**Shelf-carrying robot for goods-to-person warehouses**

**Who needs it**
- Warehouse integrators who now send pickers walking to the shelves. We supply them through dealers, whose technicians service on site with hand tools and a jack.

**What it is**
- A low driverless vehicle that drives under a standing shelf, lifts it, carries it to a picker and turns it to show any side.

**Must fit**
- Shelves 1,020 to 1,250 mm square, with corner legs at least 900 mm apart inside and a flat underside 305 mm above the floor.
- Codes on the floor, and one under the middle of each shelf.

**Targets**
- Payload 1,000 kg, its centre up to 100 mm off the shelf's middle and 1,000 mm above the floor.
- Shelf feet carried at least 15 mm clear; lifting within 5 s.
- 2 m/s empty, 1.5 m/s loaded; stops within 2 m.
- Turns on the spot within a 1,200 mm circle while the shelf keeps its heading.
- Turns a loaded shelf by 90° within 4 s.
- Mass up to 230 kg, for mezzanine floors.
- 8 hours' work per charge; recharges itself within 3 hours.
- Battery exchanged within 15 minutes; drive wheel changed without dismantling the lift.

**Environment and safety**
- Indoors, 5 to 40 °C, on dusty concrete that is damp after mopping, with humps and dips of 8 mm.
- ISO 3691-4. People enter the robots' area only for service.

**Business**
- 1,000 a year.
- Production cost up to €10,000.
- We assemble, machine and test in house. Regional suppliers offer welding, castings, sheet metal, plastics, rubber, gears, coatings and circuit boards; drives and controls come from catalogues.

The designer's answer:

## What the shelf dictates

The shelf's underside is at 305 mm. I set the lowered robot at 275 mm, which leaves 30 mm for uneven floors. A 65 mm stroke then raises the shelf by 35 mm.

On the smallest shelf, the legs' inner corners lie 450 × √2 = 636 mm from the middle. A body inside a 545 mm radius can therefore turn between them, with the shelf standing or carried. The plan becomes a circle about the lift axis with two flats: 1,090 mm long and 770 mm wide.

The worst load stands 100 mm off axis, 1,000 mm high, and is braked at 1 m/s². At the lift's bearing, 0.92 m below its centre, it tilts with 9.81 × 0.1 + 1 × 0.92 = 1.9 kN·m.

## The main choices

| Question | Options | Decision |
|---|---|---|
| Grip of the drive wheels | Sprung wheels: braking 1,202 kg at 0.8 m/s² with friction 0.6 needs 1.6 kN on them, out of an empty robot's 2.0 kN. Rockers: wheel load grows with payload. | Rockers |
| Front castors | Fixed to the chassis: with two rocker pivots they make four supports, so a hump unloads one. On a swinging beam: three supports. | Beam |
| Lift | Scissor: with arms at 10°, it needs 10.1 / tan 10° = 57 kN of push and fills the middle. Four small screws: they must keep in step, and the turntable's motor and cables ride up. One hollow screw: motors stay still, middle stays open. | Hollow ball screw |
| Chassis | Welded steel: many short ribs to join, then machining anyway. Cast aluminium: bends 170/70 = 2.4 times as far as iron at the same depth. | Cast ductile iron |
| Covers | Injection moulding: a metre-long two-sided mould carried by 1,000 hoods a year. Vacuum forming: a one-sided tool. | Vacuum forming, for the cost aim |

## Standing on three pivots

Each rocker pivots 220 mm behind its drive wheel and 110 mm ahead of its castor. The wheel thus takes a third of the pivot's load, plus most of its drive unit's weight: about 1.4 kN. A centred load puts 1,150 × 390/610 / 2 × 2/3 = 245 kg on each rear castor.

The rockers swing 2.1° each way and the beam 1.5°, enough for 10 mm humps and dips. Rubber buffers end the travel.

Static grip allows 2 × 1.4 kN × 0.6 / 1,202 kg = 1.4 m/s². Weight shifts forward in a stop and loads stand off centre, so I count on 0.8. From 1.5 m/s that takes 1.5² / 1.6 = 1.4 m.

With the load 100 mm aft, the nose lifts at (1,000 × 0.12 + 150 × 0.22) × 9.81 / (1,000 × 0.925) = 1.6 m/s². Loaded starts use 0.6.

## One screw that lifts and turns

The screw is 190 mm outside, 160 mm inside, with a 20 mm lead. It stands on a slewing ring. The preloaded nut carries and guides the turntable, so there are no columns.

A pinion drives the screw's foot. A second pinion meshes with a toothed sleeve on the nut. The sleeve is 96 mm tall: 28 mm of pinion, 65 of stroke and 3 to spare. To lift, the second pinion holds still. To turn at one height, both motors run together.

The ring sees about 10 + 4 × 1.9 / 0.205 = 47 kN against a static 120 kN. The nut sees much the same against 95 kN.

Stacked from the floor, the deck is at 53 mm, the nut's top at 160, the hub's top at 264 and the pads at 275.

## What each axis needs

| Axis | Needed | Available |
|---|---|---|
| Each wheel | 45 N·m for a loaded start: (1,202 × 0.6 + 177 N rolling) × 0.1 / 2 | 33 rated, 95 peak |
| Lift | 10.1 kN with the table's weight | 30 kN rated |
| Turntable | 260 kg·m² (1,000 × 1.25² / 6) through 90° | 220 N·m rated, 320 peak |

All four axes use 750 W servos. The wheels and lift have 15:1 gearboxes, the turntable 75:1. Gears add 4:1 at the lift and 2:1 at the turntable.

A ball screw runs backward. The load puts 10.1 × 20 / 2π = 32 N·m on it, or 8 at the pinion; the motor's brake holds 48 there.

Each wheel's axle runs in two 6205 bearings in the rocker. Under a centred load, the outer one carries 1.4 × 41.5 / 29 = 2.0 kN.

## Pieces, materials and processes

| Piece | Material | Process, and what it asks |
|---|---|---|
| Chassis | Ductile iron | Sand-cast; ridges feed the small bosses; deck machined from above |
| Rockers, caster beam, hub | Aluminium A356 | Sand-cast with draft and 2 mm stock, then machined |
| Turntable plate | Aluminium 6061-T6 | Laser-cut, routed; 8.3 kg, where steel would weigh 24 |
| Lift and motor plates | Aluminium 6061-T6 | Laser-cut; seats milled |
| Gears, pinions, axles | 42CrMo4 | Turned; teeth hobbed and hardened |
| Pivot posts, pins | C45; hardened shaft steel | Turned |
| Trays, bridges | Aluminium 5052-H32 | Laser-cut, bent |
| Small brackets, posts | Steel | Laser-cut, bent |
| Hood; end panels | ABS; PC-ABS | Vacuum-formed, routed |
| Lenses | PC | Injection-moulded |
| Bumper rails | Aluminium 6063-T6 | Extruded, rolled |
| Tyres | TPU | Moulded onto iron centres |

Spigoted pillars fix both gear centre distances, so nobody sets backlash at assembly.

I buy gearmotors, castors, slewing ring, battery, drives, controls and sensors. The ball screw is made to order.

## Power, cables and stopping

The battery holds 50 V × 39 Ah = 1,950 Wh. Two dual drives each run one wheel and one lift or turntable motor.

Two code cameras stand on a fixed post inside the screw, so their cables cross no turning joint. Wheel cables hang in free bends. Battery power follows the left side, 24 V and signals the right.

Stop buttons, contact edges and obstacle sensor act through a PL d controller. The drives brake first; then torque and brake supply drop. The contact edges give only 5.9 mm, so at speed protection rests on the sensor, which sees 3 m ahead. The robot therefore reverses only to dock, at 0.05 m/s.

## Assembly and service

Posts, castor beam and drive units, still without their wheels, go into the chassis first. The lift is built aside on its plate and bolted in. Electronics, harness and gearmotors follow, then guard, wheels, hood, battery and end panels. Hub and turntable close the stack.

For the battery, the rear panel and two tray screws come off, and the tray slides out. With the covers off and that side jacked up, a drive wheel is unscrewed, drawn out, tipped and lifted over the rim with the table in place.

## Check against the brief

| Target | Verdict |
|---|---|
| Fits under and between the legs | Met: 275 mm high, about 774 over the side screws |
| 1,200 mm turning circle | Met: 1,090 |
| Shelf keeps its heading | Met: turntable turns endlessly, up to 120°/s |
| Codes above and below | Met by layout; reading to be tested |
| 1,000 kg, worst placed | To be tested; a rear castor may reach 470 kg of its 500 |
| Feet 15 mm clear | To be tested for sag: 35 level. A rear corner's foot sinks 1.89 times as far as its rocker's pivot, which leaves about 25 with the rear castor in an 8 mm dip, and 35 − 8 × 1.89 = 19.9 if its drive wheel stands in one too. A 60 mm stroke would leave just under 15 there |
| Lift within 5 s | Met: 65 / 16.7 = 3.9 s |
| 2 and 1.5 m/s | Met: 200 rpm at the wheel gives 2.1 |
| Stop within 2 m | To be tested, on damp concrete too: 1.4 loaded plus reaction, if friction is 0.6. Empty, the drive wheels keep about 0.7 kN, so 2 m/s takes 2² × 202 / (2 × 700 × 0.6) = 0.96 plus reaction |
| 90° within 4 s | Met: 2.8 s at rated torque, with the load 100 mm off axis |
| 8 mm humps and dips | To be tested: the pivots follow 10, but the small castors must also climb them loaded |
| 230 kg | Met: 202 |
| 8 hours | To be tested when new, missed with age: 1,950 / 240 = 8.1 when new, with no reserve for ageing. To last at 80% health, if a trial shift confirms the 240 W, the battery must hold 8 × 240 / 0.8 = 2,400 Wh, or 48 Ah; that adds about 3 kg and charges in 48 / 20 = 2.4 hours before taper, but its fit in the bay has to be worked out |
| Recharge within 3 hours | To be tested: 39 / 20 = 2 hours before taper |
| Battery within 15 minutes | To be tested |
| Wheel change | To be tested; under 3 mm to spare over the rim |
| Temperature, dust, damp | To be tested; the distribution board sits above the castors' spray |
| ISO 3691-4 | Missed: the obstacle sensor has no stated safety level, and the gap under the raised table is open. A PL d laser scanner that covers the carried shelf's width must replace it, at a higher price, with a larger window and more room than the electronics tray now leaves in the nose, whose layout has to be worked out; the rest is to be tested |
| €10,000 | Not costed: all pieces, with the made-to-order screw and the laser scanner, must be priced before release; formed covers, shared servos and one motor plate for both gear drives serve it |

I also depend on a made-to-order screw from few suppliers; whether they can deliver 1,000 a year is still to be asked. There is still an open gap under the raised table. A guard behind that gap covers the gears, but the sinking table can crush fingers there. A bellows must close the gap at every height; how it lets the table turn and folds above the guard has to be worked out.

The model that follows still has the old sensor, the open gap and the 39 Ah battery. I won't release it until all three are put right.

design.py (build123d, millimetres) builds the pieces and their assembly, and ends with product, the parts list, where each made piece names the folder of its shop programs. Its other words: bodies: what moves as one, the first standing still; joins: how the copies of a body hold; joints: a tree, each at 0 in the pose drawn; holds_by: the pair that keeps a setting, or hand, or load; flexible: thin and springy; stops: copies that meet at the end of a range; couples: gears, screws, belts and cables; rolls: how it runs on the floor; order: each copy with the way it comes from, and how far; show: about six seconds of the product at work; along: threaded on before the wire is fixed; carries: the load of its use; yearly: how many are made in a year; spec: the ratings, loads, sizes and flows of such a product; turn: leaves its place by turning; drives: what moves each axis; tools: tool points with their payload; unit: two parts of one bought reducer or screw; harnesses: wires and cables with their ends, holds and runs, cut to length. Part 1 of 4:

FILE: design.py
"""Shelf-lifting warehouse robot for 1000 kg: two drive wheels on rockers, four casters, and a turntable on a hollow ball screw."""
import functools
import math

from build123d import *


MIN = (Align.CENTER, Align.CENTER, Align.MIN)
MAX = (Align.CENTER, Align.CENTER, Align.MAX)
CLEAR = {3: 3.4, 4: 4.5, 5: 5.5, 6: 6.6, 8: 9, 10: 11}  # clearance holes, ISO 273
PITCH = {3: 0.5, 4: 0.7, 5: 0.8, 6: 1, 8: 1.25, 10: 1.5}  # coarse threads, ISO 261
CLINCH_HOLE, STANDOFF_HOLE, STANDOFF_HIGH = 5.4, 4.2, 10  # self-clinching M4 nuts and M3 standoffs
SHEET, BEND = 3, 3  # most brackets and trays
BREAK = 0.3  # the chamfer on cut edges that a hand meets
UP, DOWN, LEFT, RIGHT, FRONT, REAR = (0, 0, 1), (0, 0, -1), (1, 0, 0), (-1, 0, 0), (0, -1, 0), (0, 1, 0)
ENDS = (Rot(0, 0, 0), Rot(0, 0, 180))  # rear and right are front and left, turned half round


def polar(radius, degrees):
    return radius * math.cos(math.radians(degrees)), radius * math.sin(math.radians(degrees))


def ring_of(diameter, count, start=0):
    return [polar(diameter / 2, start + 360 * k / count) for k in range(count)]


def corners(across, along, x=0, y=0):
    return [(x + i * across / 2, y + j * along / 2) for i, j in ((1, 1), (-1, 1), (-1, -1), (1, -1))]


def both_sides(points):
    return [*points, *[(-x, y) for x, y in reversed(points)]]


def level(z):
    return Plane.XY.offset(z)


def turned(*profile):
    """A solid of revolution about Z from (diameter, z) points."""
    with BuildPart() as solid:
        with BuildSketch(Plane.XZ):
            Polygon(*[(d / 2, z) for d, z in profile], align=None)
        revolve(axis=Axis.Z)
    return solid.part


def holes(points, d, low, high):
    """Cylinders along Z, to be subtracted."""
    return [Solid.make_cylinder(d / 2, high - low, Plane((x, y, low))) for x, y in points]


def blind(points, d, z, depth, way=-1):
    """Tapped holes from the face at z, drilled three pitches deeper than their thread."""
    return [Solid.make_cylinder(d / 2, depth, face).fuse(Solid.make_cylinder(round(d - PITCH[d] + 0.01, 1) / 2, depth + 3 * PITCH[d], face))
            for face in (Plane((x, y, z), z_dir=(0, 0, way)) for x, y in points)]


def countersinks(points, d, z, way=1):
    """Seats for ISO 10642 heads in the face at z, which looks up (1) or down (-1)."""
    return [Solid.make_cone(1.12 * d, 0.12 * d, d, Plane((x, y, z), z_dir=(0, 0, -way))) for x, y in points]


def broken(points, d, z, way=1):
    """Chamfers at the mouths of holes in the face at z, which looks up (1) or down (-1)."""
    return [Solid.make_cone(d / 2 + BREAK, d / 2 - BREAK, 2 * BREAK, Plane((x, y, z), z_dir=(0, 0, -way))) for x, y in points]


def cast_pocket(bay, top, floor, corner=5):
    """The room that the sand leaves in a casting: it has the bay's outline at top, draft, and rounded corners."""
    edges = bay.outer_wire().order_edges()
    sharp = [a @ 1 for a, b in zip(edges, [*edges[1:], edges[0]]) if (a % 1).get_angle(b % 0) > 5]
    rounded = bay.fillet_2d(corner, [v for v in bay.vertices() if any((Vector(v) - p).length < 0.01 for p in sharp)])
    pocket = extrude(Pos(0, 0, top) * rounded, top - floor, dir=(0, 0, -1))
    pocket = draft([f for f in pocket.faces() if abs(f.normal_at().Z) < 0.5], level(top), -1.5)
    return fillet(pocket.edges().group_by(Axis.Z)[0], 3)


def folded(line, thickness, radius, width):
    """A strip along Y, bent to a middle line of (x, z) points with that inside radius."""
    with BuildPart() as strip:
        with BuildLine(Plane.XZ) as path:
            FilletPolyline(*line, radius=radius + thickness / 2)
        start, second = (Vector(x, 0, z) for x, z in line[:2])
        with BuildSketch(Plane(start, x_dir=(0, 1, 0), z_dir=second - start)):
            Rectangle(width, thickness)
        sweep(path=path.wire())
    return strip.part


def hat(half, foot, height, thickness):
    """Middle line of a hat section: inside half width, half length over the feet, and clear height."""
    half_line = [(half + thickness / 2, height + thickness / 2), (half + thickness / 2, thickness / 2), (foot, thickness / 2)]
    return [(-x, z) for x, z in reversed(half_line)] + half_line


# ---------------------------------------------------------------- standard parts
CAP_HEADS = {4: (7, 3), 5: (8.5, 4), 6: (10, 5), 8: (13, 6), 10: (16, 8)}  # ISO 4762: head and key
BUTTON_HEADS = {3: (5.7, 2), 4: (7.6, 2.5), 5: (9.5, 3), 6: (10.5, 4), 8: (14, 5), 10: (17.5, 6)}  # ISO 7380


@functools.cache
def make_screw(standard, d, length):
    if standard == "ISO4762":
        across, key = CAP_HEADS[d]
        head = [(d, 0), (across, 0), (across, 0.9 * d), (0.9 * across, d)]
    elif standard == "ISO7380":
        across, key = BUTTON_HEADS[d]
        head = [(d, 0), (across, 0), (across, 0.08 * d), (0.9 * across, 0.22 * d), (0.68 * across, 0.42 * d), (0.46 * across, 0.55 * d)]
    elif standard == "ISO7380-2":
        across, key = BUTTON_HEADS[d]
        head = [(d, 0), (2.35 * d, 0), (2.35 * d, 0.2 * d), (0.92 * across, 0.2 * d), (0.68 * across, 0.42 * d), (0.46 * across, 0.55 * d)]
    elif standard == "ISO4026":
        key, head = d / 2, [(d, 0)]
    elif standard == "ISO10642":
        key, head = BUTTON_HEADS[d][1], [(d, -0.62 * d), (2.24 * d, 0)]
    else:
        key, head = 2.5, [(d, 0), (6.6, 0), (6.6, 1.7), (4.5, 2.9)]
    top = head[-1][1]
    blank = turned((0, -length), (d - 1, -length), (d, 0.5 - length), *head, (0, top))
    with BuildPart() as screw:
        add(blank)
        with BuildSketch(level(top)):
            RegularPolygon(key / 2, 6, major_radius=False)
        extrude(amount=-0.4 * d, mode=Mode.SUBTRACT)
    return screw.part


def make_nut(d, flats, height, collar=0):
    with BuildPart() as nut:
        with BuildSketch():
            RegularPolygon(flats / 2, 6, major_radius=False)
        extrude(amount=height)
        Cylinder(0.46 * flats, height + collar, align=MIN)
        Cylinder(d / 2, height + collar, align=MIN, mode=Mode.SUBTRACT)
    return nut.part


def make_ring(outside, bore, height):
    return turned((bore, 0), (outside, 0), (outside, height), (bore, height))


def make_dowel(d, length):
    return turned((0, 0), (0.8 * d, 0), (d, 0.1 * d), (d, length - 0.1 * d), (0.8 * d, length), (0, length))


def make_clinch_nut():
    return turned((4, -0.9), (CLINCH_HOLE, -0.9), (CLINCH_HOLE, 0), (7.9, 0), (7.9, 2), (4, 2))


GROMMET_HOLE, GROMMET_BORE, GROMMET_LIP, GROMMET_D, GROMMET_BARB = 12, 8, 2, 16, 13.6


def make_grommet():
    """On the outer face of its sheet."""
    back = -SHEET - GROMMET_LIP
    return turned((GROMMET_BORE, back), (GROMMET_HOLE - 1, back), (GROMMET_BARB, -SHEET), (GROMMET_HOLE, -SHEET), (GROMMET_HOLE, 0), (GROMMET_D, 0),
                  (GROMMET_D, GROMMET_LIP), (GROMMET_BORE, GROMMET_LIP))


def make_key(width, height, length):
    """DIN 6885 A, along Z, on its keyway's floor at x = 0."""
    with BuildPart() as key:
        with BuildSketch(Plane.YZ):
            SlotOverall(length, width, rotation=90)
        extrude(amount=height)
    return key.part


def make_circlip(groove, width, lug, thickness):
    """DIN 471 with positive widths, DIN 472 with negative ones."""
    eyes = [polar(groove / 2 + 0.55 * lug, way * 17) for way in (1, -1)]
    with BuildPart() as clip:
        with BuildSketch():
            Circle(groove / 2 + max(width, 0))
            Circle(groove / 2 + min(width, 0), mode=Mode.SUBTRACT)
            Polygon((0, 0), polar(groove, -15), polar(groove, 15), align=None, mode=Mode.SUBTRACT)
            with Locations(*eyes):
                Circle(0.45 * abs(lug))
                Circle(0.2 * abs(lug), mode=Mode.SUBTRACT)
        extrude(amount=thickness)
    return clip.part


# ---------------------------------------------------------------- skin
END_R, HALF_W, CORNER_R = 532, 385, 40  # the plan is a circle about the lift axis, with two flats
FLOOR_Z, DECK_Z = 18, 53  # underside and machined top of the chassis
HEM_Z, CREASE_Z, BROW_Z, CROWN_Z = 54, 171, 200, 267  # lower edge, bottom and top of the lights, rim round the turntable
WALL, SEAM = 3, 1  # formed wall, and the gap between covers
HEM = (HEM_Z, END_R, HALF_W, CORNER_R)  # rows: height, end radius, half width, corner radius
CREASE = (CREASE_Z, 529.5, 382.5, CORNER_R)  # 1.2 degrees of draft
BROW = (BROW_Z, 517, 380, 45)
RIM_R, OPENING_R = 368, 362
# Rows of the crown: radius on the centre line, height, and the nose scoop's half width, ridge height and depth
CROWN = [(BROW[1], BROW_Z, 75, 0, 0), (505, 208, 76, 1.5, 0.8), (493, 215, 77, 3, 2), (481, 221.5, 78, 4.5, 3.5), (462, 231, 81, 6, 9.5), (443, 240, 84, 7, 14.5),
         (424, 248, 88, 7.5, 17), (405, 255.3, 95, 7.5, 16.5), (390, 260.5, 107, 6, 12.5), (378, 264.2, 125, 3.2, 6.5), (RIM_R, CROWN_Z, 145, 0, 0)]
SCOOP_CREASE = 3  # the row at which the scoop's floor breaks
SKIRT_FOOT_Y, SKIRT_TOP_Y = 286, 252  # the slanted seam between skirt and end panel
TAIL_LOW_Y, TAIL_TOP_Y = 139, 133  # where a light ends on the side
NOSE_LOW_X, NOSE_TOP_X = 156, 131  # and toward the nose
LEDGE = 22  # the end panel's top flange, inside the brow
STOP_AT, STOP_WELL, STOP_SINK, STOP_HOLE = (248, -365), 32, 3, 22.3  # IEC 60947-5-1 22 mm cut-out
BUTTON_AT, BUTTON_HOLE = (179, -404), 16.2
HEM_SCREW_Z, SKIRT_SCREW_Y, PANEL_SCREW_ANGLE = 62, 245, 23
WINDOW_W, WINDOW_H, WINDOW_R, WINDOW_Z = 102, 44, 3.5, 126
SWITCH_ANGLE = -26.5  # from the tail to the window of the main switch
LENS_WALL, LENS_FLANGE, LENS_ROOT = 2.5, 20, 1.25  # inside corners are rounded by half the wall
LENS_SCREWS = [polar(503, -69), polar(503, -51), (366, -292)]
LENS_BOSS, LENS_PILOT, LENS_GRIP = 7, 2.8, 9
LED_INSET, LED_THICK, LED_HIGH = 6, 2.5, 10  # the strip stands behind the lens
LED_SOCKET = (164, -471, 192)


def plan(radius, half, corner):
    """Centre of the corner arc, and the angle at which that arc meets the end."""
    x = half - corner
    y = math.sqrt((radius - corner) ** 2 - x * x)
    return x, y, math.degrees(math.atan2(y, x))


def outline(z, radius, half, corner, inset=0):
    """The plan at height z: two flats, two end arcs and four corners."""
    x, y, angle = plan(radius, half, corner)
    radius, half, corner = radius - inset, half - inset, corner - inset
    side, end = (half, y), polar(radius, angle)
    bend = (x + polar(corner, angle / 2)[0], y + polar(corner, angle / 2)[1])
    edges = []
    for way in (1, -1):
        at = lambda p, flip=1: (way * flip * p[0], way * p[1], z)
        edges += [Edge.make_line(at((half, -y)), at(side)), Edge.make_three_point_arc(at(side), at(bend), at(end)),
                  Edge.make_three_point_arc(at(end), at((0, radius)), at(end, -1)), Edge.make_three_point_arc(at(end, -1), at(bend, -1), at(side, -1))]
    return Wire(edges)


def row_at(z, wall=0):
    """The row of the upright skin at height z, or of the face that lies wall inside it."""
    low, high = (HEM, CREASE) if z <= CREASE_Z else (CREASE, BROW)
    slopes = [(b - a) / (high[0] - low[0]) for a, b in zip(low[1:], high[1:])]
    return (z, *(a + slope * (z - low[0]) - wall * math.hypot(1, slope) for a, slope in zip(low[1:], slopes)))


@functools.cache
def tub(wall, bottom, top=BROW_Z):
    """The upright skin as a solid."""
    heights = [bottom, *([CREASE_Z] if bottom < CREASE_Z < top else []), top]
    return Solid.make_loft([outline(*row_at(z, wall)) for z in heights], ruled=True)


def reach(angle, radius, half, corner):
    """Distance from the lift axis to a plan outline, in the direction angle."""
    x, y, turn = plan(radius, half, corner)
    c, s = map(abs, polar(1, angle))
    if s * half <= c * y:
        return half / c
    along = x * c + y * s
    return radius if s * x >= c * y else along + math.sqrt(along ** 2 - x * x - y * y + corner ** 2)


def crown_point(row, part, share, nose=False, brow=BROW):
    """A point of the crown's first quarter. Its parts are the side, the corner, the shoulder and the scoop, which only the nose has."""
    radius, z, width, rise, depth = CROWN[row]
    x, y, turn = plan(*brow[1:])
    side, ridge = math.degrees(math.atan2(y, brow[2])), math.degrees(math.acos(width / radius))
    start, end = ((-side, side), (side, turn), (turn, ridge), (ridge, 180 - ridge))[part]
    angle = start + share * (end - start)
    blend = (radius - RIM_R) / (BROW[1] - RIM_R)
    relief = (0, 0, rise * share ** 8, rise - depth * (1 - abs(2 * share - 1) ** 3))[part]
    return Vector(*polar(RIM_R + blend * (reach(angle, *brow[1:]) - RIM_R), angle), z + nose * relief)


def crown_normal(row, part, share, nose):
    points = [crown_point(k, part, share, nose) for k in range(row - 1, min(row + 2, len(CROWN)))]
    across = crown_point(row, part, share + 0.001, nose) - crown_point(row, part, share - 0.001, nose)
    return across.cross(sum(((b - a).normalized() for a, b in zip(points, points[1:])), Vector())).normalized()


def all_round(point):
    """A closed wire of twelve edges from point(part, share, nose) on the first quarter."""
    flipped = lambda points: [Vector(-p.X, p.Y, p.Z) for p in reversed(points)]
    edges = []
    for way in (1, -1):
        side, corner, shoulder, scoop = ([point(part, k / 12, way < 0) for k in range(13)] for part in range(4))
        side = [Vector(p.X, -p.Y, p.Z) for p in side[:6:-1]] + side[6:]
        for points in (side, corner, shoulder, scoop[:7] + flipped(scoop[:6]), flipped(shoulder), flipped(corner)):
            edges.append(Edge.make_spline([Vector(way * p.X, way * p.Y, p.Z) for p in points], parameters=list(range(13))))
    return Wire(edges)


def skirt_wire(z, wall):
    row = list(row_at(z, wall))
    if z == BROW_Z:  # at the ends the wall already leans with the crown
        row[1] = BROW[1] - wall * math.hypot(1, (BROW[1] - CROWN[1][0]) / (CROWN[1][1] - BROW_Z))
    return all_round(lambda part, share, nose: crown_point(0, part, share, brow=row) + Vector(0, 0, z - BROW_Z))


def crown_wire(row, wall):
    """One row of the crown all round, or of the face that lies wall inside it."""
    def point(part, share, nose):
        other = (part + 1, 0) if share == 1 and part < 3 else (part - 1, 1) if share == 0 and part else (part, share)
        first, second = crown_normal(row, part, share, nose), crown_normal(row, *other, nose)
        if row == len(CROWN) - 1:
            first, second = (first + second).normalized(), Vector(0, 0, 1)
        return crown_point(row, part, share, nose) - (first + second) * (wall / (1 + first.dot(second)))

    return all_round(point) if row else skirt_wire(BROW_Z, wall)


@functools.cache
def hood(wall, bottom):
    """The whole skin as a solid, from bottom up to the turntable's rim."""
    wires = [crown_wire(row, wall) for row in range(len(CROWN))]
    upright = [skirt_wire(z, wall) for z in (bottom, CREASE_Z)] + wires[:1]
    bands = (Shell.make_loft(upright, ruled=True), Shell.make_loft(wires[:SCOOP_CREASE + 1]), Shell.make_loft(wires[SCOOP_CREASE:]))
    return Solid(Shell([Face(upright[0]), Face(wires[-1]), *(face for band in bands for face in band.faces())]))


@functools.cache
def seat(at, sink):
    """Where a button sits, square to the crown."""
    top = Axis((*at, 0), (0, 0, 1))
    point, normal = max(hood(0, HEM_Z).find_intersection_points(top), key=lambda hit: hit[0].Z)
    return Plane(point - normal * sink, x_dir=Vector(0, 0, 1).cross(normal), z_dir=normal)


def well(wall):
    """A stop button's well, or its back, with walls that rise at 30 degrees."""
    floor = STOP_WELL / 2 + wall * math.tan(math.radians(15))
    with BuildPart() as cup:
        Cone(floor, floor + 8 / math.tan(math.radians(30)), 8, align=MIN)
        fillet(cup.edges().sort_by(Axis.Z)[0], 6 + wall)
    return cup.part


def hood_with_wells(wall, bottom):
    return hood(wall, bottom).cut(*[end * seat(STOP_AT, STOP_SINK).offset(-wall).location * well(wall) for end in ENDS])


SKIRT_TRIM = [(SKIRT_FOOT_Y, HEM_Z), (SKIRT_TOP_Y, CREASE_Z - SEAM), (TAIL_LOW_Y, CREASE_Z - SEAM), (TAIL_TOP_Y, BROW_Z + SEAM)]
PANEL_TRIM = [(-SKIRT_FOOT_Y - SEAM, HEM_Z), (-SKIRT_TOP_Y - 2 * SEAM, CREASE_Z - WALL - 1.5)]


def make_top_cover():
    outer, inner = hood_with_wells(0, HEM_Z), hood_with_wells(WALL, HEM_Z - 1)
    with BuildPart() as cover:
        add(outer)
        add(inner, mode=Mode.SUBTRACT)
        with Locations((0, 0, BROW_Z)):
            Cylinder(OPENING_R, CROWN_Z, align=MIN, mode=Mode.SUBTRACT)
        with BuildSketch(Plane.YZ):  # both ends are trimmed away under the brow, which leaves the skirts
            Polygon((SKIRT_FOOT_Y, 0), (2 * END_R, 0), (2 * END_R, BROW_Z + SEAM), *SKIRT_TRIM[::-1], align=None)
            mirror(about=Plane.YZ)
            with Locations((SKIRT_SCREW_Y, HEM_SCREW_Z), (-SKIRT_SCREW_Y, HEM_SCREW_Z)):
                Circle(CLEAR[5] / 2)
        extrude(amount=END_R, both=True, mode=Mode.SUBTRACT)
        for at, sink, hole in ((STOP_AT, STOP_SINK, STOP_HOLE), (BUTTON_AT, 0, BUTTON_HOLE)):
            with Locations(*[end * seat(at, sink).location for end in ENDS]):
                Cylinder(hole / 2, 4 * WALL, mode=Mode.SUBTRACT)
    return cover.part


def panel_form(wall, bottom):
    """The shape that both end panels are formed to, with ledges for the lights."""
    lean = (NOSE_LOW_X - NOSE_TOP_X) / (BROW_Z - CREASE_Z)
    shift = SEAM + wall * (math.hypot(1, lean) - lean)
    steps = [(END_R, 0), (END_R, CREASE_Z - wall), (NOSE_LOW_X - shift, CREASE_Z - wall), (NOSE_TOP_X - shift, BROW_Z - wall)]
    with BuildPart() as form:
        with BuildSketch(Plane.XZ):
            Polygon(*steps, *[(-x, z) for x, z in reversed(steps)], align=None)
        extrude(amount=2 * END_R, both=True)
        add(tub(wall, bottom, BROW_Z + 1), mode=Mode.INTERSECT)
    return form.part


def end_panel(*windows):
    outer, inner = panel_form(0, HEM_Z), panel_form(WALL, HEM_Z - 1)
    with BuildPart() as panel:
        add(outer)
        add(inner, mode=Mode.SUBTRACT)
        extrude(Face(outline(0, *BROW[1:], inset=LEDGE)), CROWN_Z, dir=(0, 0, 1), mode=Mode.SUBTRACT)
        with BuildSketch(Plane.YZ):
            Polygon((PANEL_TRIM[0][0], 0), *PANEL_TRIM, (PANEL_TRIM[1][0], CROWN_Z), (-2 * END_R, CROWN_Z), (-2 * END_R, 0), align=None)
        extrude(amount=END_R, both=True, mode=Mode.INTERSECT)
        with BuildSketch(*[Plane.XZ.rotated((0, 0, angle)) for angle in windows]):
            with Locations((0, WINDOW_Z)):
                RectangleRounded(WINDOW_W, WINDOW_H, WINDOW_R)
        extrude(amount=2 * END_R, mode=Mode.SUBTRACT)
        with Locations(*[Rot(0, 0, way * PANEL_SCREW_ANGLE) * Location((0, -END_R, HEM_SCREW_Z), (90, 0, 0)) for way in (1, -1)]):
            Cylinder(CLEAR[5] / 2, 4 * WALL, mode=Mode.SUBTRACT)
        with Locations(*[(way * x, y, CREASE_Z) for x, y in LENS_SCREWS for way in (1, -1)]):
            Cylinder(CLEAR[4] / 2, 4 * WALL, mode=Mode.SUBTRACT)
    return panel.part


def make_front_panel():
    return end_panel(0)


def make_rear_panel():
    return end_panel(0, SWITCH_ANGLE)


def lens_reach(wall=0):
    """The corner that a light fills, between its slanted ends."""
    lean_x, lean_y = ((low - top) / (BROW_Z - CREASE_Z) for low, top in ((NOSE_LOW_X, NOSE_TOP_X), (TAIL_LOW_Y, TAIL_TOP_Y)))
    rims = []
    for z in (CREASE_Z - 5, BROW_Z + 5):
        x, y = NOSE_LOW_X - lean_x * (z - CREASE_Z), -TAIL_LOW_Y - 2 * SEAM + lean_y * (z - CREASE_Z)
        rims.append(Wire.make_polygon([(x, y, z), (x, -2 * END_R, z), (END_R, -2 * END_R, z), (END_R, y, z)]))
    return Solid.make_loft(rims, ruled=True)


def make_lens_left():
    with BuildPart() as hollow:
        add(Solid.make_loft([outline(*row_at(z, LENS_WALL)) for z in (CREASE_Z, BROW_Z - LENS_WALL)], ruled=True))
        with Locations(*[(x, y, CREASE_Z) for x, y in LENS_SCREWS]):
            Cone(LENS_BOSS / 2, LENS_BOSS / 2 + 0.3, BROW_Z - CREASE_Z - 1, align=MIN, mode=Mode.SUBTRACT)
        fillet(hollow.faces().sort_by(Axis.Z)[-1].edges(), LENS_ROOT)
    with BuildPart() as lens:
        add(tub(0, CREASE_Z))
        add(hollow.part, mode=Mode.SUBTRACT)
        extrude(Face(outline(0, *BROW[1:], inset=LENS_FLANGE)), CROWN_Z, dir=(0, 0, 1), mode=Mode.SUBTRACT)
        add(lens_reach(), mode=Mode.INTERSECT)
        with Locations(*[(x, y, CREASE_Z) for x, y in LENS_SCREWS]):
            add(turned((0, 0), (LENS_PILOT, 0), (LENS_PILOT - 0.2, LENS_GRIP), (3.8, LENS_GRIP), (4.4, BROW_Z - CREASE_Z), (0, BROW_Z - CREASE_Z)), mode=Mode.SUBTRACT)
    return lens.part


def make_lens_right():
    return mirror(make_lens_left(), Plane.YZ)


def make_light_strip_left():
    with BuildPart() as strip:
        for inset, mode in ((LED_INSET, Mode.ADD), (LED_INSET + LED_THICK, Mode.SUBTRACT)):
            extrude(Face(outline(BROW_Z - LENS_WALL, *BROW[1:], inset=inset)), LED_HIGH, dir=(0, 0, -1), mode=mode)
        with Locations((NOSE_LOW_X, -TAIL_LOW_Y - 10, BROW_Z)):
            Box(END_R, END_R, 50, align=(Align.MIN, Align.MAX, Align.CENTER), mode=Mode.INTERSECT)
        with Locations(mouth(LED_SOCKET, REAR)):
            Box(10, 8, 11, align=MAX)
    return with_sockets(strip.part, "Light strip left")


def make_light_strip_right():
    return mirror(make_light_strip_left(), Plane.YZ)


# ---------------------------------------------------------------- gearmotors, about the output's face
GEARBOX, SERVO, SERVO_START, SERVO_END = 84, 80, 100, 245
PILOT, PILOT_HIGH = 60, 3.5
GEARBOX_SCREWS, OUTPUT_JOURNAL = corners(68, 68), [(0, -59.9), (44, -59.9), (44, -20.1), (34, -20.1)]
GLAND_HIGH, GLAND_PITCH, GLAND_AT = 10, 36, 214
SHAFT_SHOULDER, PINION_WIDE, END_WASHER = 14, 28, (35, 8.4, 4)
SHAFT_END = SHAFT_SHOULDER + PINION_WIDE - 0.5
SPLINES, SHAFT, SPLINE_D, SPLINE_WIDE = 6, 23, 28, 6  # ISO 14 6 x 23 x 28, centred inside: 50 MPa on the flanks at 160 N m


def make_gearbox():
    with BuildPart() as box:
        Box(GEARBOX, GEARBOX, GEARBOX, align=MAX)
        chamfer(box.edges().filter_by(Axis.Z) + box.edges().group_by(Axis.Z)[0], 3)
        Cylinder(PILOT / 2 - 0.02, PILOT_HIGH, align=MIN)
        with BuildSketch(Plane.YZ.shift_origin((0, 0, -GEARBOX / 2))):
            Circle(SERVO / 2 - 2)
        extrude(amount=SERVO_START)
        with BuildSketch(Plane.YZ.shift_origin((0, 0, -GEARBOX / 2)).offset(SERVO_START)):
            RectangleRounded(SERVO, SERVO, 6)
        extrude(amount=-14)
        add(holes([(0, 0)], 34.2, -60, PILOT_HIGH) + holes([(0, 0)], 44.2, -60, -20) + holes(GEARBOX_SCREWS, 8, -16, 0), mode=Mode.SUBTRACT)
    return box.part


def glands(side):
    """Where the power and the encoder cable leave a servo: at its end (0), or on one side."""
    if side:
        return [Plane((GLAND_AT + way * GLAND_PITCH / 2, side * (SERVO / 2 + GLAND_HIGH), -GEARBOX / 2), z_dir=(0, side, 0)) for way in (1, -1)]
    return [Plane((SERVO_END + GLAND_HIGH, 0, (way * GLAND_PITCH - GEARBOX) / 2), z_dir=(1, 0, 0)) for way in (1, -1)]


def make_servo(side):
    axis = Plane.YZ.shift_origin((0, 0, -GEARBOX / 2))
    with BuildPart() as servo:
        with BuildSketch(axis.offset(SERVO_START)):
            RectangleRounded(SERVO, SERVO, 6)
        extrude(amount=SERVO_END - SERVO_START)
        with BuildSketch(axis.offset(SERVO_START + 8)):
            with Locations(*corners(SERVO - 8, SERVO - 8)):
                Circle(12)
        extrude(amount=SERVO_END, mode=Mode.SUBTRACT)
        with BuildSketch(axis.offset(SERVO_START + 8)):
            with Locations(*ring_of(90, 4, 45)):
                Circle(4.25)
        extrude(amount=5)
        for gland, d in zip(glands(side), (18, 13)):
            with Locations(gland):
                Cylinder(d / 2, GLAND_HIGH, align=MAX)
    return servo.part


def spline(play=0):
    """The hub's section, or with play the shaft's."""
    with BuildSketch() as section:
        with PolarLocations(SHAFT / 2, SPLINES):
            Rectangle(SPLINE_D - SHAFT + 2, SPLINE_WIDE - 4 * play)
        Circle(SPLINE_D / 2 - 8 * play, mode=Mode.INTERSECT)
        Circle((SHAFT - play) / 2)
    return section.sketch


def make_output_shaft():
    journal, section = turned(*OUTPUT_JOURNAL, (34, SHAFT_SHOULDER), (0, SHAFT_SHOULDER)), spline(0.02)
    with BuildPart() as shaft:
        add(journal)
        extrude(section, SHAFT_END)
        add(holes([(0, 0)], 8, SHAFT_END - 20, SHAFT_END), mode=Mode.SUBTRACT)
    return shaft.part


def make_hollow_output():
    with BuildPart() as shaft:
        add(turned(*OUTPUT_JOURNAL, (34, PILOT_HIGH), (AXLE_TAIL, PILOT_HIGH), (AXLE_TAIL, AXLE_END - 2), (0, AXLE_END - 2)))
        with Locations((0, 0, AXLE_END - 2)):
            Box(AXLE_TAIL / 2 + 2.8, AXLE_KEY[0], 60, align=(Align.MIN, Align.CENTER, Align.MIN), mode=Mode.SUBTRACT)
    return shaft.part


# ---------------------------------------------------------------- casters
CASTER_HIGH, CASTER_WHEEL, CASTER_TRAIL, CASTER_WELL = 100, 75, 20, 146
CASTER_IN, CASTER_OUT = 9, 41  # the sides of each twin wheel
CASTER_X, CASTER_Y = 218, 390  # the front casters, on the ends of the caster beam
ROCKER_X, TAIL_Y = 300, 330  # the rear casters, which ride on the rockers
CASTERS, CASTER_PLATE, CASTER_BOLTS = both_sides([(CASTER_X, -CASTER_Y)]) + both_sides([(ROCKER_X, TAIL_Y)]), (80, 100), corners(60, 80)
CASTER_MOUNTS = [Pos(x, y) * Rot(0, 0, 90 * (y < 0)) for x, y in CASTERS]
RIB_X, INNER_RIB_Y, RIB_Y, FRONT_RIB_Y, REAR_RIB_Y = 134, 135, 238, -290, 150  # the chassis's long ribs and cross ribs


def make_caster_plate():
    with BuildPart() as plate:
        with BuildSketch(level(CASTER_HIGH)):
            RectangleRounded(*CASTER_PLATE, 10)
            with Locations(*CASTER_BOLTS):
                Circle(CLEAR[8] / 2, mode=Mode.SUBTRACT)
        extrude(amount=-5)
        add(holes([(0, 0)], 72, CASTER_HIGH - 11, CASTER_HIGH - 5) + holes([(0, 0)], 30, CASTER_HIGH - 21, CASTER_HIGH - 11))
    return plate.part


def make_caster_fork():
    with BuildPart() as fork:
        add(turned((0, CASTER_HIGH - 23), (74, CASTER_HIGH - 23), (78, CASTER_HIGH - 19), (78, CASTER_HIGH - 11.1), (30.1, CASTER_HIGH - 11.1), (30.1, CASTER_HIGH - 21.1), (0, CASTER_HIGH - 21.1)))
        with BuildSketch(Plane.YZ):
            Polygon((-32, CASTER_HIGH - 23), (CASTER_TRAIL - 12, 24), (CASTER_TRAIL + 14, 24), (34, CASTER_HIGH - 23), align=None)
        extrude(amount=7, both=True)
        with Locations(Location((0, CASTER_TRAIL, CASTER_WHEEL / 2), (0, 90, 0))):
            add(holes([(0, 0)], 17, -CASTER_OUT, CASTER_OUT) + holes([(0, 0)], 24, CASTER_OUT - 2.9, CASTER_OUT) + holes([(0, 0)], 24, -CASTER_OUT, 2.9 - CASTER_OUT))
    return fork.part


def make_caster_wheel():
    return turned((17.1, 7.1), (26, 7.1), (26, CASTER_IN), (CASTER_WHEEL - 5, CASTER_IN), (CASTER_WHEEL, CASTER_IN + 2.5), (CASTER_WHEEL, CASTER_OUT - 2.5), (CASTER_WHEEL - 5, CASTER_OUT),
                  (56, CASTER_OUT), (52, CASTER_OUT - 3), (17.1, CASTER_OUT - 3))


# ---------------------------------------------------------------- drive units on their rockers, and the caster beam
# The chassis hangs on three pivots, so an uneven floor changes no wheel's load. Each rocker carries a drive wheel and a rear caster, the beam both front casters.
# The centre of the 1000 kg is to lie within 100 of the lift axis and 1000 of the floor. Centred, it puts 1.4 kN on each drive wheel, 210 kg on each front caster and 240 on each rear one.
# At its worst place, the hardest stop puts 425 kg on a front caster and reversing 470 on a rear one, and the nose stays down up to 1.6 m/s2; loaded starts take 0.6.
WHEEL_D, WHEEL_W, TRACK = 200, 40, 640
ROCKER_WIDE, MOTOR_TILT = CASTER_PLATE[0], 15
FACE_X = ROCKER_X - ROCKER_WIDE / 2
DRIVE = Plane((FACE_X, 0, WHEEL_D / 2), x_dir=(0, 1, 0), z_dir=(1, 0, 0)).location  # on the gearbox's face: Z outward, Y up
WHEEL_MOTOR = DRIVE * Rot(0, 0, 180 - MOTOR_TILT)
WHEEL_MID = TRACK / 2 - FACE_X
PIVOT_Y, PIVOT_Z, PIVOT_WIDE = 220, 75, 70
SWING, BEAM_SWING = 2.1, 1.5  # these let any wheel follow a hump or a dip of 10
PIVOT_X = FACE_X + PIVOT_WIDE / 2
PIVOT, PIVOT_BOSS = (PIVOT_Y, PIVOT_Z - WHEEL_D / 2), 38
PIN, PIN_FIT, PIN_GROOVE, PIN_TAP = 20, 19.96, (17, 7), 12  # ground to f7; the M8 thread takes a puller
BUSH, BUSH_LONG, BUSH_FLANGE, BUSH_WALL = 23, 20, 30, 1.5  # ISO 3547
POST_D, POST_FLATS, POST_HIGH, POST_SPIGOT, POST_TAP, END_PLAY = 34, 22, 40, 14, 17, 0.2
POST_REACH, PIN_LONG = PIVOT_WIDE / 2 + BUSH_WALL + END_PLAY + POST_FLATS / 2, 118
OUTER_POSTS, INNER_POSTS = (both_sides([(PIVOT_X + way * POST_REACH, PIVOT_Y)]) + [(0, -CASTER_Y - way * POST_REACH)] for way in (1, -1))
POSTS = INNER_POSTS + OUTER_POSTS
BUFFER_D, BUFFER_BORE, BUFFER, BUFFER_SEAT, BUFFER_PLAY = 34, 20, 6, 2, 0.4
BUFFER_Z, TOE_Y, BEAM_SOLE_X = DECK_Z - BUFFER_SEAT, -142, 110
LIMITS, LIMIT_SLEEVE = both_sides([(ROCKER_X, TOE_Y)]), (16, 9, 56)  # a sleeved bolt stands through each rocker's toe, which has a buffer below it and one on top
BUFFERS = LIMITS + both_sides([(BEAM_SOLE_X, -CASTER_Y)])
TOE_TRAVEL, BEAM_TRAVEL = ((arm + BUFFER_D / 2) * math.tan(math.radians(swing)) for arm, swing in ((PIVOT_Y - TOE_Y, SWING), (BEAM_SOLE_X, BEAM_SWING)))
TOE_LOW, TOE_TOP = (BUFFER_Z + z - WHEEL_D / 2 for z in (BUFFER + TOE_TRAVEL, LIMIT_SLEEVE[2] - BUFFER - TOE_TRAVEL))
STOCK, DRAFT = 2, 1.2  # on castings
WEB, ARCH_R, ARCH_WALL, ARCH_WIDE, ARCH_LOW, STRUT_Y, SOLE, TAIL_PAD, SPOT_FACE = 12, 112, 7, 88, -60, 150, 38, 24, 16  # the arch is the wheel's mudguard
POST_ROOM, SIDE_MILL, TAIL_ROOT, TAIL_END = 56, 20, TAIL_Y - CASTER_PLATE[1] / 2, TAIL_Y + CASTER_PLATE[1] / 2


def sole_cut(x, y, side):
    """The cutter's way along a face for a buffer, which looks up (1) or down (-1)."""
    return [(x + way * SOLE / 2, y + side * SIDE_MILL / 2) for way in (-1, 1)]


def pad_cut(root, end, y):
    """The cutter's way round three sides of the pad for a caster."""
    low, high = y - SIDE_MILL / 2, y + TAIL_PAD + SIDE_MILL / 2
    return [(root - 2, low), (end + SIDE_MILL / 2, low), (end + SIDE_MILL / 2, high), (root, high)]


SIDE_CUTS = [sole_cut(TOE_Y, TOE_LOW, -1), sole_cut(TOE_Y, TOE_TOP, 1), pad_cut(TAIL_ROOT, TAIL_END, 0)]
WEB_BACK, GEARBOX_PAD, ROCKER_CLAMPS = 1, 116, [(-83, -35), (83, -35), (0, 90), (190, 10)]  # the cast back, its raised pad, and the holes that screw it to its fixture
TAIL_BOLTS = [(TAIL_Y + y, ROCKER_WIDE / 2 + x) for x, y in CASTER_BOLTS]
BEARING_BORE, BEARING_D, BEARING_W, BEARING_AT, BEARING_SPACER = 25, 52, 15, 11, (32, 26, 14)  # 6205-2RS
BEARINGS_END, BEARING_SEAT = BEARING_AT + 2 * BEARING_W + BEARING_SPACER[2], BEARING_BORE + 0.015  # ground to m5
BOSS_D, BOSS_END, BOSS_BORE, BOSS_CORE = 72, 60, 46, 39
BORE_GROOVE, AXLE_GROOVE = (55, 2.15), (23.9, 1.3)  # DIN 472 and DIN 471
AXLE_TAIL, AXLE_END, AXLE_FLANGE, FLANGE_AT, FLANGE_FACE, WHEEL_PILOT = 20, -54, 64, 62, 70, 30
AXLE_KEY, AXLE_KEY_FLOOR, AXLE_KEY_Z = (6, 6, 50), 6.5, -26  # 86 MPa at 95 N m
WHEEL_SCREWS = ring_of(48, 8)
RIM_D, RIM_BORE, WHEEL_WEB = 185, 169, 8
ROCKER_SCREWS = [tuple(Vector(p).rotate(Axis.Z, -MOTOR_TILT))[:2] for p in GEARBOX_SCREWS]


@functools.cache
def rocker_casting(hand):
    """A web with the bearing boss, the arch over the wheel, and a tail of two bands and a strut. The left one's hand is 1."""
    if hand < 0:
        return mirror(rocker_casting(1), Plane.YZ)
    toe, toe_low, toe_top = TOE_Y - SOLE / 2, TOE_LOW - 2 * STOCK, TOE_TOP + 2 * STOCK
    root, tip, top, floor = TAIL_ROOT, TAIL_END + 2 * STOCK, TAIL_PAD + 2 * STOCK, WEB + STOCK
    with BuildSketch() as windows:
        Polygon((70, 77), (70, -23), (STRUT_Y - 3, -23), (STRUT_Y - 3, 52), align=None)
        Polygon((STRUT_Y + 3, 50), (STRUT_Y + 3, -23), (PIVOT_Y, -23), (root - 22, 17), align=None)
        Circle(ARCH_R - STOCK, mode=Mode.SUBTRACT)
        with Locations(PIVOT):
            Circle(PIVOT_BOSS / 2 - 1, mode=Mode.SUBTRACT)
    pockets = [cast_pocket(bay, ARCH_WIDE, floor) for bay in (*windows.faces(), Circle(ARCH_R - ARCH_WALL).face())]
    with BuildPart() as casting:
        with BuildSketch(level(WEB_BACK)) as side:
            Circle(ARCH_R)
            split(bisect_by=Plane.ZX.offset(ARCH_LOW))
            Polygon((0, toe_top), (toe, toe_top), (toe, toe_low), (0, toe_low), align=None)
            Polygon((0, -32), (PIVOT_Y + 14, -34), (root - 12, -2 * STOCK), (tip, -2 * STOCK), (tip, top), (root - 10, top), (0, ARCH_R - 4), align=None)
            with Locations(PIVOT):
                Circle(PIVOT_BOSS / 2)
            fillet(side.vertices(), 4)
        extrude(amount=ARCH_WIDE - WEB_BACK, taper=DRAFT)
        with BuildSketch(level(WEB_BACK)):  # pads for the gearbox and the bush
            Circle(GEARBOX_PAD / 2)
            with Locations(PIVOT):
                Circle(PIVOT_BOSS / 2 - 1)
        extrude(amount=-WEB_BACK - STOCK, taper=50)
        add(pockets, mode=Mode.SUBTRACT)
        with BuildSketch(Plane.XZ):  # the tail is narrower than the arch
            Polygon((ARCH_R, ARCH_WIDE), (ARCH_R + 6, ROCKER_WIDE + STOCK), (tip, ROCKER_WIDE + STOCK), (tip, ARCH_WIDE), align=None)
        extrude(amount=ARCH_R, both=True, mode=Mode.SUBTRACT)
        with BuildSketch():
            Circle(BOSS_D / 2)
        extrude(amount=BOSS_END + STOCK, taper=DRAFT)
        fillet([e for e in casting.edges().filter_by(GeomType.CIRCLE) if e.is_closed and abs(e.center().Z - floor) < 0.1], 3)
        with BuildSketch(level(-STOCK)):
            Circle(BOSS_CORE / 2)
        extrude(amount=BOSS_END + 2 * STOCK, taper=-DRAFT, mode=Mode.SUBTRACT)
    return casting.part


def pivot_eye():
    """The seats of two bushes and the room for a post at each end, about their middle."""
    half = [(BUSH, PIVOT_WIDE / 2 - BUSH_WALL), (BUSH + 2 * BUSH_WALL, PIVOT_WIDE / 2), (POST_ROOM, PIVOT_WIDE / 2), (POST_ROOM, PIVOT_WIDE), (0, PIVOT_WIDE)]
    return turned(*[(d, -z) for d, z in reversed(half)], *half)


def side_milled(ways, hand):
    with BuildSketch() as swept:
        for way in ways:
            for (x0, y0), (x1, y1) in zip(way, way[1:]):
                SlotCenterPoint((hand * (x0 + x1) / 2, (y0 + y1) / 2), (hand * x1, y1), SIDE_MILL)
    return swept.sketch


def rocker(hand):
    casting, groove_end = rocker_casting(hand), BEARINGS_END + BORE_GROOVE[1]
    bore = turned((0, 0), (PILOT + 1, 0), (PILOT, 0.5), (PILOT, PILOT_HIGH + 0.5), (BOSS_BORE, PILOT_HIGH + 0.5), (BOSS_BORE, BEARING_AT), (BEARING_D, BEARING_AT),
                  (BEARING_D, BEARINGS_END), (BORE_GROOVE[0], BEARINGS_END), (BORE_GROOVE[0], groove_end), (BEARING_D, groove_end),
                  (BEARING_D, BOSS_END - 0.5), (BEARING_D + 1, BOSS_END), (BOSS_D, BOSS_END), (BOSS_D, ARCH_WIDE), (0, ARCH_WIDE))
    eye, sides = Pos(hand * PIVOT[0], PIVOT[1], PIVOT_WIDE / 2) * pivot_eye(), side_milled(SIDE_CUTS, hand)
    with BuildPart() as part:
        add(casting)
        split(bisect_by=Plane.XY)
        add([bore, eye, *holes(ROCKER_SCREWS, CLEAR[8], 0, WEB), *holes(ROCKER_SCREWS, SPOT_FACE, WEB, 2 * WEB)], mode=Mode.SUBTRACT)
        add(holes([(hand * x, y) for x, y in ROCKER_CLAMPS], CLEAR[6], 0, 2 * WEB), mode=Mode.SUBTRACT)
        extrude(sides, ARCH_WIDE, mode=Mode.SUBTRACT)
        with Locations(Location((hand * TOE_Y, TOE_LOW, ROCKER_WIDE / 2), (-90, 0, 0))):
            Cylinder(BUFFER_BORE / 2, TOE_TOP - TOE_LOW, align=MIN, mode=Mode.SUBTRACT)
        with Locations(*[Location((hand * x, 0, z), (-90, 0, 0)) for x, z in TAIL_BOLTS]):
            Cylinder(CLEAR[8] / 2, TAIL_PAD, align=MIN, mode=Mode.SUBTRACT)
    return part.part


def make_rocker_left():
    return rocker(1)


def make_rocker_right():
    return rocker(-1)


# The caster beam lies about its pivot, with Y up and Z forward
BEAM_HALF, BEAM_WEB, BEAM_TOP, BEAM_BAND, BEAM_SEAT = ROCKER_WIDE / 2 + 2, 20, 38, 12, CASTER_HIGH - PIVOT_Z
BEAM_ROOT, BEAM_END = (CASTER_X + way * CASTER_PLATE[1] / 2 for way in (-1, 1))
BEAM_CUTS = [sole_cut(BEAM_SOLE_X, BUFFER_Z + BUFFER + BEAM_TRAVEL - PIVOT_Z, -1), pad_cut(BEAM_ROOT, BEAM_END, BEAM_SEAT)]
BEAM_BOLTS, BEAM_CLAMPS = both_sides([(CASTER_X + y, x) for x, y in CASTER_BOLTS]), both_sides([(42, 10), (112, 10)])


@functools.cache
def beam_casting():
    """Two bands on a web, with a raised pad for a caster at each end."""
    low, under, top, tip = -PIVOT_BOSS / 2, BEAM_SEAT - 2 * STOCK, BEAM_SEAT + TAIL_PAD + 2 * STOCK, BEAM_END + 2 * STOCK
    with BuildSketch() as windows:
        Polygon((22, low + BEAM_BAND + 3), (118, low + BEAM_BAND + 3), (138, BEAM_TOP - BEAM_BAND), (22, BEAM_TOP - BEAM_BAND), align=None)
        mirror(about=Plane.YZ)
    pockets = [cast_pocket(bay if bay.normal_at().Z > 0 else -bay, BEAM_HALF, BEAM_WEB - BEAM_HALF) for bay in windows.faces()]
    with BuildPart() as casting:
        with BuildSketch(level(-BEAM_HALF)) as side:
            Polygon(*both_sides([(BEAM_ROOT - 40, low), (BEAM_ROOT - 8, under), (tip, under), (tip, top), (BEAM_ROOT - 6, top), (BEAM_ROOT - 33, BEAM_TOP)]), align=None)
            fillet(side.vertices(), 4)
        extrude(amount=2 * BEAM_HALF, taper=DRAFT)
        add(pockets, mode=Mode.SUBTRACT)
    return casting.part


def make_caster_beam():
    casting, eye, sides = beam_casting(), pivot_eye(), [side_milled(BEAM_CUTS, hand) for hand in (1, -1)]
    with BuildPart() as beam:
        add(casting)
        add([eye, *holes(BEAM_CLAMPS, CLEAR[6], -BEAM_HALF, 0)], mode=Mode.SUBTRACT)
        for side in sides:
            extrude(side, BEAM_HALF, both=True, mode=Mode.SUBTRACT)
        with Locations(*[Location((x, BEAM_SEAT, z), (-90, 0, 0)) for x, z in BEAM_BOLTS]):
            Cylinder(CLEAR[8] / 2, TAIL_PAD, align=MIN, mode=Mode.SUBTRACT)
    return beam.part


POST_FOOT, POST_HEAD = [(PIN_FIT - 2, -POST_SPIGOT), (PIN_FIT, 1 - POST_SPIGOT), (PIN_FIT, 0)], [(POST_D - 8, POST_HIGH), (POST_D, POST_HIGH - 4)]


def make_pivot_post():
    blank, half = turned((0, -POST_SPIGOT), *POST_FOOT, (POST_D, 0), *POST_HEAD[::-1], (0, POST_HIGH)), POST_FLATS / 2
    eye = turned((0, -half), (PIN + 1, -half), (PIN, 0.5 - half), (PIN, half - 0.5), (PIN + 1, half), (0, half))
    with BuildPart() as post:
        add(blank)
        Box(POST_FLATS, 2 * POST_D, 3 * POST_HIGH, mode=Mode.INTERSECT)
        with Locations((0, 0, PIVOT_Z - DECK_Z)):
            add(eye, rotation=(0, 90, 0), mode=Mode.SUBTRACT)
            Cylinder(3, POST_D, rotation=(-90, 0, 0), align=MIN, mode=Mode.SUBTRACT)
        add(blind([(0, 0)], 10, -POST_SPIGOT, POST_TAP, 1), mode=Mode.SUBTRACT)
    return post.part


def make_pivot_pin():
    groove = Pos(0, 0, -POST_REACH - PIN_GROOVE[1] / 2) * make_ring(PIN, *PIN_GROOVE)
    with BuildPart() as pin:
        Cylinder(PIN_FIT / 2, PIN_LONG)
        chamfer(pin.edges().filter_by(GeomType.CIRCLE), 1)
        add([groove, *blind([(0, 0)], 8, PIN_LONG / 2, PIN_TAP)], mode=Mode.SUBTRACT)
    return pin.part


def make_pivot_bush():
    return turned((PIN, -BUSH_LONG), (BUSH - 0.4, -BUSH_LONG), (BUSH, 0.6 - BUSH_LONG), (BUSH, 0), (BUSH_FLANGE, 0), (BUSH_FLANGE, BUSH_WALL), (PIN + 2, BUSH_WALL), (PIN, BUSH_WALL - 1))


def make_bearing_spacer():
    return make_ring(*BEARING_SPACER)


def make_rocker_buffer():
    with BuildPart() as buffer:
        Cylinder(BUFFER_D / 2, BUFFER, align=MIN)
        Cylinder(BUFFER_BORE / 2, BUFFER, align=MIN, mode=Mode.SUBTRACT)
    return buffer.part


def make_limit_sleeve():
    return make_ring(*LIMIT_SLEEVE)


AXLE_SHANK = [(AXLE_TAIL - 2.03, AXLE_END), (AXLE_TAIL - 0.03, AXLE_END + 1), (AXLE_TAIL - 0.03, BEARING_AT - 7), (BEARING_BORE - 1, BEARING_AT - 5), (BEARING_SEAT, BEARING_AT - 4),
              (BEARING_SEAT, BEARINGS_END), (31, BEARINGS_END), (31, FLANGE_AT)]
AXLE_NOSE = [(WHEEL_PILOT - 2.04, FLANGE_FACE + WHEEL_WEB - 1), (WHEEL_PILOT - 0.04, FLANGE_FACE + WHEEL_WEB - 2), (WHEEL_PILOT - 0.04, FLANGE_FACE), (AXLE_FLANGE, FLANGE_FACE)]


def make_axle():
    blank = turned((0, AXLE_END), *AXLE_SHANK, (AXLE_FLANGE, FLANGE_AT), *AXLE_NOSE[::-1], (0, AXLE_NOSE[0][1]))
    groove = Pos(0, 0, BEARING_AT - AXLE_GROOVE[1]) * make_ring(BEARING_D, *AXLE_GROOVE)
    keyway = Pos(AXLE_KEY_FLOOR, 0, AXLE_KEY_Z) * make_key(*AXLE_KEY)
    with BuildPart() as axle:
        add(blank)
        add([groove, keyway, *holes(WHEEL_SCREWS, 6, FLANGE_AT, FLANGE_FACE)], mode=Mode.SUBTRACT)
    return axle.part


WHEEL_IN, WHEEL_OUT = WHEEL_MID - WHEEL_W / 2, WHEEL_MID + WHEEL_W / 2


@functools.cache
def wheel_casting():
    blank = turned((WHEEL_PILOT - 7, WHEEL_OUT + STOCK), (RIM_D + 6, WHEEL_OUT + STOCK), (RIM_D + 3.6, WHEEL_IN - STOCK), (RIM_BORE + 3, WHEEL_IN - STOCK),
                   (RIM_BORE, FLANGE_FACE + 2), (AXLE_FLANGE + 12, FLANGE_FACE + 2), (AXLE_FLANGE + 4, FLANGE_FACE - STOCK), (WHEEL_PILOT - 6, FLANGE_FACE - STOCK))
    with BuildPart() as casting:
        add(blank)
        fillet([e for e in casting.edges().filter_by(GeomType.CIRCLE) if abs(e.radius - RIM_BORE / 2) < 0.1], 3)
        with Locations(*[(x, y, FLANGE_FACE) for x, y in ring_of(117, 6)]):
            Cone(16.5, 16, 14, align=MIN, mode=Mode.SUBTRACT)
    return casting.part

def make_wheel_centre():
    seat = FLANGE_FACE + WHEEL_WEB
    finished = turned((WHEEL_PILOT, FLANGE_FACE + 0.5), (WHEEL_PILOT + 1, FLANGE_FACE), (100, FLANGE_FACE), (100, WHEEL_IN), (RIM_D, WHEEL_IN), (RIM_D, WHEEL_OUT),
                      (AXLE_FLANGE + 4, WHEEL_OUT), (AXLE_FLANGE, seat), (WHEEL_PILOT, seat))
    with BuildPart() as centre:
        add(wheel_casting())
        add(finished, mode=Mode.INTERSECT)
        add(holes(WHEEL_SCREWS, CLEAR[6], FLANGE_FACE, WHEEL_OUT), mode=Mode.SUBTRACT)
    return centre.part


def make_tyre():
    with BuildPart() as tyre:
        with BuildSketch(Plane.XZ) as section:
            with BuildLine():
                tread = ThreePointArc((WHEEL_D / 2 - 1, WHEEL_IN), (WHEEL_D / 2, WHEEL_MID), (WHEEL_D / 2 - 1, WHEEL_OUT))
                Polyline(tread @ 1, (RIM_D / 2, WHEEL_OUT), (RIM_D / 2, WHEEL_IN), tread @ 0)
            make_face()
            fillet(section.vertices().group_by(Axis.X)[-1], 3)
        revolve(axis=Axis.Z)
    return tyre.part


# ---------------------------------------------------------------- lift and turntable
TABLE_D, TABLE_BORE, TABLE_Z, TABLE_PLATE, TABLE_TURN = 720, 166, 264, 8, 5.6
TABLE_SCREWS, TABLE_COUNTERBORE = ring_of(252, 8, 22.5), (9.5, 5.3)
PADS, PAD_IN, PAD_OUT, PAD_GAP, PAD_THICK = 8, 263, 350, 14, 3
TABLE = Rot(0, 0, TABLE_TURN)
STROKE, LEAD = 65, 20
LIFT_STOPS = (-1, STROKE + 2)  # where the nut meets the lift gear and the stop ring
MODULE, BACKLASH = 3, 0.15
GEAR_TEETH, LIFT_TEETH, SLEEVE_TEETH, TURN_TEETH = 96, 24, 86, 43
LIFT_Y, TURN_Y = -MODULE * (GEAR_TEETH + LIFT_TEETH) / 2, MODULE * (SLEEVE_TEETH + TURN_TEETH) / 2
LIFT_PLATE, RING_RECESS, SIGHT_HOLE = 12, 2, (70, 128)
PLATE_Z, PLATE_HALF = DECK_Z + LIFT_PLATE, RIB_X + 16
LIFT_BOLTS, LIFT_DOWELS, DOWEL = [*corners(2 * RIB_X, 2 * INNER_RIB_Y), (0, RIB_Y), (0, -RIB_Y)], [(RIB_X, -100), (-RIB_X, 100)], 8
DOWEL_SLOT, DOWEL_SLOT_AT = (2, DOWEL + 0.06), Plane((*LIFT_DOWELS[1], 0), x_dir=(*LIFT_DOWELS[1], 0), z_dir=UP)  # the second dowel only clocks the plate
RING_Z, RING_HIGH, RING_BORE, RING_RACE, RING_D = PLATE_Z - RING_RECESS, 25, 150, 205, 256
RING_SCREWS, FOOT_SCREWS = ring_of(234, 8, 22.5), ring_of(173, 8, 22.5)
GEAR_Z, GEAR_WIDE, GEAR_WEB, GEAR_RIM, GEAR_BORE = RING_Z + RING_HIGH, 25, 10, 262, 140
SCREW_D, SCREW_BORE, SCREW_Z = 190, 160, GEAR_Z + GEAR_WEB - 2
GEAR_SPIGOT, GEAR_SPIGOT_LONG, GEAR_SEAT = RING_BORE - 0.04, 4, SCREW_D + 0.04
NUT_D, NUT_BOSS, NUT_Z, NUT_HIGH = 232, 272, GEAR_Z + GEAR_WIDE - LIFT_STOPS[0], 46
SCREW_TOP = NUT_Z + NUT_HIGH + LIFT_STOPS[1]
NUT_SCREWS, STOP_RING_SCREWS, STOP_RING, STOP_RING_D = ring_of(217, 8), ring_of(173, 12, 15), 8, 198
SLEEVE_Z, SLEEVE_TOP, SLEEVE_WEB, SLEEVE_NECK = 126, 222, 10, 202
HUB_Z, HUB_NECK_Z, HUB_D, HUB_COUNTERBORE = NUT_Z + NUT_HIGH + SLEEVE_WEB, 232, 272, (11, 26)
HUB_PILOT, HUB_PILOT_Z, TABLE_TAP = NUT_D - 0.2, HUB_NECK_Z - 3, 15
HUB_RIBS, HUB_RIB, HUB_RIM, HUB_RIM_Z = 16, 10, (594, 640), 250
HUB_CLAMPS, FLAG_ANGLE = ring_of(sum(HUB_RIM) / 2, 8), 202.5  # holes that screw it to its fixture, and the rib that carries the lug for its zero
MOTOR_PLATE, MOTOR_POSTS = 10, [(98, 52), (-98, 52), (-58, -52), (58, -52)]
PILLAR_D, PILLAR_SEAT, PILLAR_SPIGOT, PILLAR_TAP = 22, 12, 5, 22  # spigots in H7 seats of both plates fix the gears' centre distances
PILLAR_END = [(PILLAR_SEAT - 1.02, PILLAR_SPIGOT), (PILLAR_SEAT - 0.02, PILLAR_SPIGOT - 0.5), (PILLAR_SEAT - 0.02, 0)]  # from the shoulder
PILLAR_SINK = PILLAR_SPIGOT + 0.5
LIFT_FACE_Z, TURN_FACE_Z = 128, 177
SHORT_PILLAR, LONG_PILLAR = LIFT_FACE_Z - MOTOR_PLATE - PLATE_Z, TURN_FACE_Z - PLATE_Z
LIFT_MOTOR, TURN_MOTOR = Pos(0, LIFT_Y, LIFT_FACE_Z) * Rot(0, 180, 0), Pos(0, TURN_Y, TURN_FACE_Z)
LIFT_POSTS, TURN_POSTS = [(x, LIFT_Y + y) for x, y in MOTOR_POSTS], [(x, TURN_Y - y) for x, y in MOTOR_POSTS]
PILLARS = LIFT_POSTS + TURN_POSTS
LIFT_PINION = LIFT_MOTOR * Rot(0, 0, 180 / LIFT_TEETH)
TURN_PINION = TURN_MOTOR * Rot(0, 0, (90 - TABLE_TURN) * SLEEVE_TEETH / TURN_TEETH - 90 + 180 / TURN_TEETH)
SENSOR_ANGLE, SENSOR_R, SENSOR_GAP, SENSOR_LONG, SHELF_Z, FLAG_R, FLAG_Z = 208, 156, 2, 36, 205, 222, 232
SENSOR_LINE = [(SENSOR_R + 33, SHEET / 2), (SENSOR_R + SHEET / 2, SHEET / 2), (SENSOR_R + SHEET / 2, SHELF_Z - PLATE_Z + SHEET / 2), (FLAG_R + 11, SHELF_Z - PLATE_Z + SHEET / 2)]
SENSOR_FEET, SENSOR_ZS = [(SENSOR_R + 22, 17), (SENSOR_R + 22, -17)], (NUT_Z + 5, NUT_Z + 5 + STROKE)
SENSOR_SCREWS = [tuple(Vector(p).rotate(Axis.Z, SENSOR_ANGLE))[:2] for p in SENSOR_FEET]
CAMERA_Z, CAMERA_SCREWS, POST_SCREWS = 150, corners(48, 40), corners(120, 30)
POST_SHEET, POST_BEND = 4, 4
POST_LINE = hat(43, 68, CAMERA_Z - RING_Z, POST_SHEET)


def tooth_outline(teeth):
    """Involute teeth of 20 degrees, the first on +X."""
    pitch, pressure = MODULE * teeth / 2, math.radians(20)
    base, tip, root = pitch * math.cos(pressure), pitch + MODULE, pitch - 1.25 * MODULE
    involute = lambda r: math.tan(math.acos(min(base / r, 1))) - math.acos(min(base / r, 1))
    flank = [(r, math.degrees((math.pi * MODULE / 2 - BACKLASH) / (2 * pitch) + involute(pitch) - involute(r))) for r in (root, pitch - MODULE / 8, tip)]
    edges = []
    for k in range(teeth):
        rising, falling, following = ([polar(r, 360 * (k + step) / teeth + way * half) for r, half in flank] for step, way in ((0, -1), (0, 1), (1, -1)))
        edges += [Edge.make_three_point_arc(*rising), Edge.make_line(rising[2], falling[2]), Edge.make_three_point_arc(*falling[::-1]), Edge.make_line(falling[0], following[0])]
    return Face(Wire(edges))


def lift_plate_blank():
    half = PLATE_HALF
    tongue = [(half, half), (104, half + 12), (72, TURN_Y + 66)]
    with BuildSketch() as shape:
        Polygon(*both_sides(tongue), (-half, -40), (-half - 30, -60), (-half - 30, -85), (-half, -118), *[(x, -y) for x, y in reversed(both_sides(tongue))], align=None)
        fillet(shape.vertices(), 10)
        RectangleRounded(*SIGHT_HOLE, 20, mode=Mode.SUBTRACT)
    return shape.sketch


def make_lift_plate():
    blank = lift_plate_blank()
    with BuildPart() as plate:
        extrude(blank, LIFT_PLATE)
        add(holes([(0, 0)], RING_D, LIFT_PLATE - RING_RECESS, LIFT_PLATE), mode=Mode.SUBTRACT)
        under, recess, top = plate.faces().filter_by(Plane.XY).sort_by(Axis.Z)
        chamfer(under.edges() + recess.inner_wires()[0].edges() + top.outer_wire().edges(), BREAK)
        with BuildSketch(DOWEL_SLOT_AT):
            SlotCenterToCenter(*DOWEL_SLOT)
        extrude(amount=LIFT_PLATE, mode=Mode.SUBTRACT)
        for points, d in ((LIFT_BOLTS, CLEAR[10]), (LIFT_DOWELS[:1], DOWEL + 0.03), (RING_SCREWS, CLEAR[8]), (PILLARS, CLEAR[8]), (SENSOR_SCREWS + POST_SCREWS, 5)):
            add(holes(points, d, 0, LIFT_PLATE), mode=Mode.SUBTRACT)
        add(holes(PILLARS, PILLAR_SEAT, LIFT_PLATE - PILLAR_SINK, LIFT_PLATE), mode=Mode.SUBTRACT)
        add(countersinks(PILLARS, 8, 0, -1) + broken(SENSOR_SCREWS + POST_SCREWS, 5, 0, -1), mode=Mode.SUBTRACT)
    return plate.part
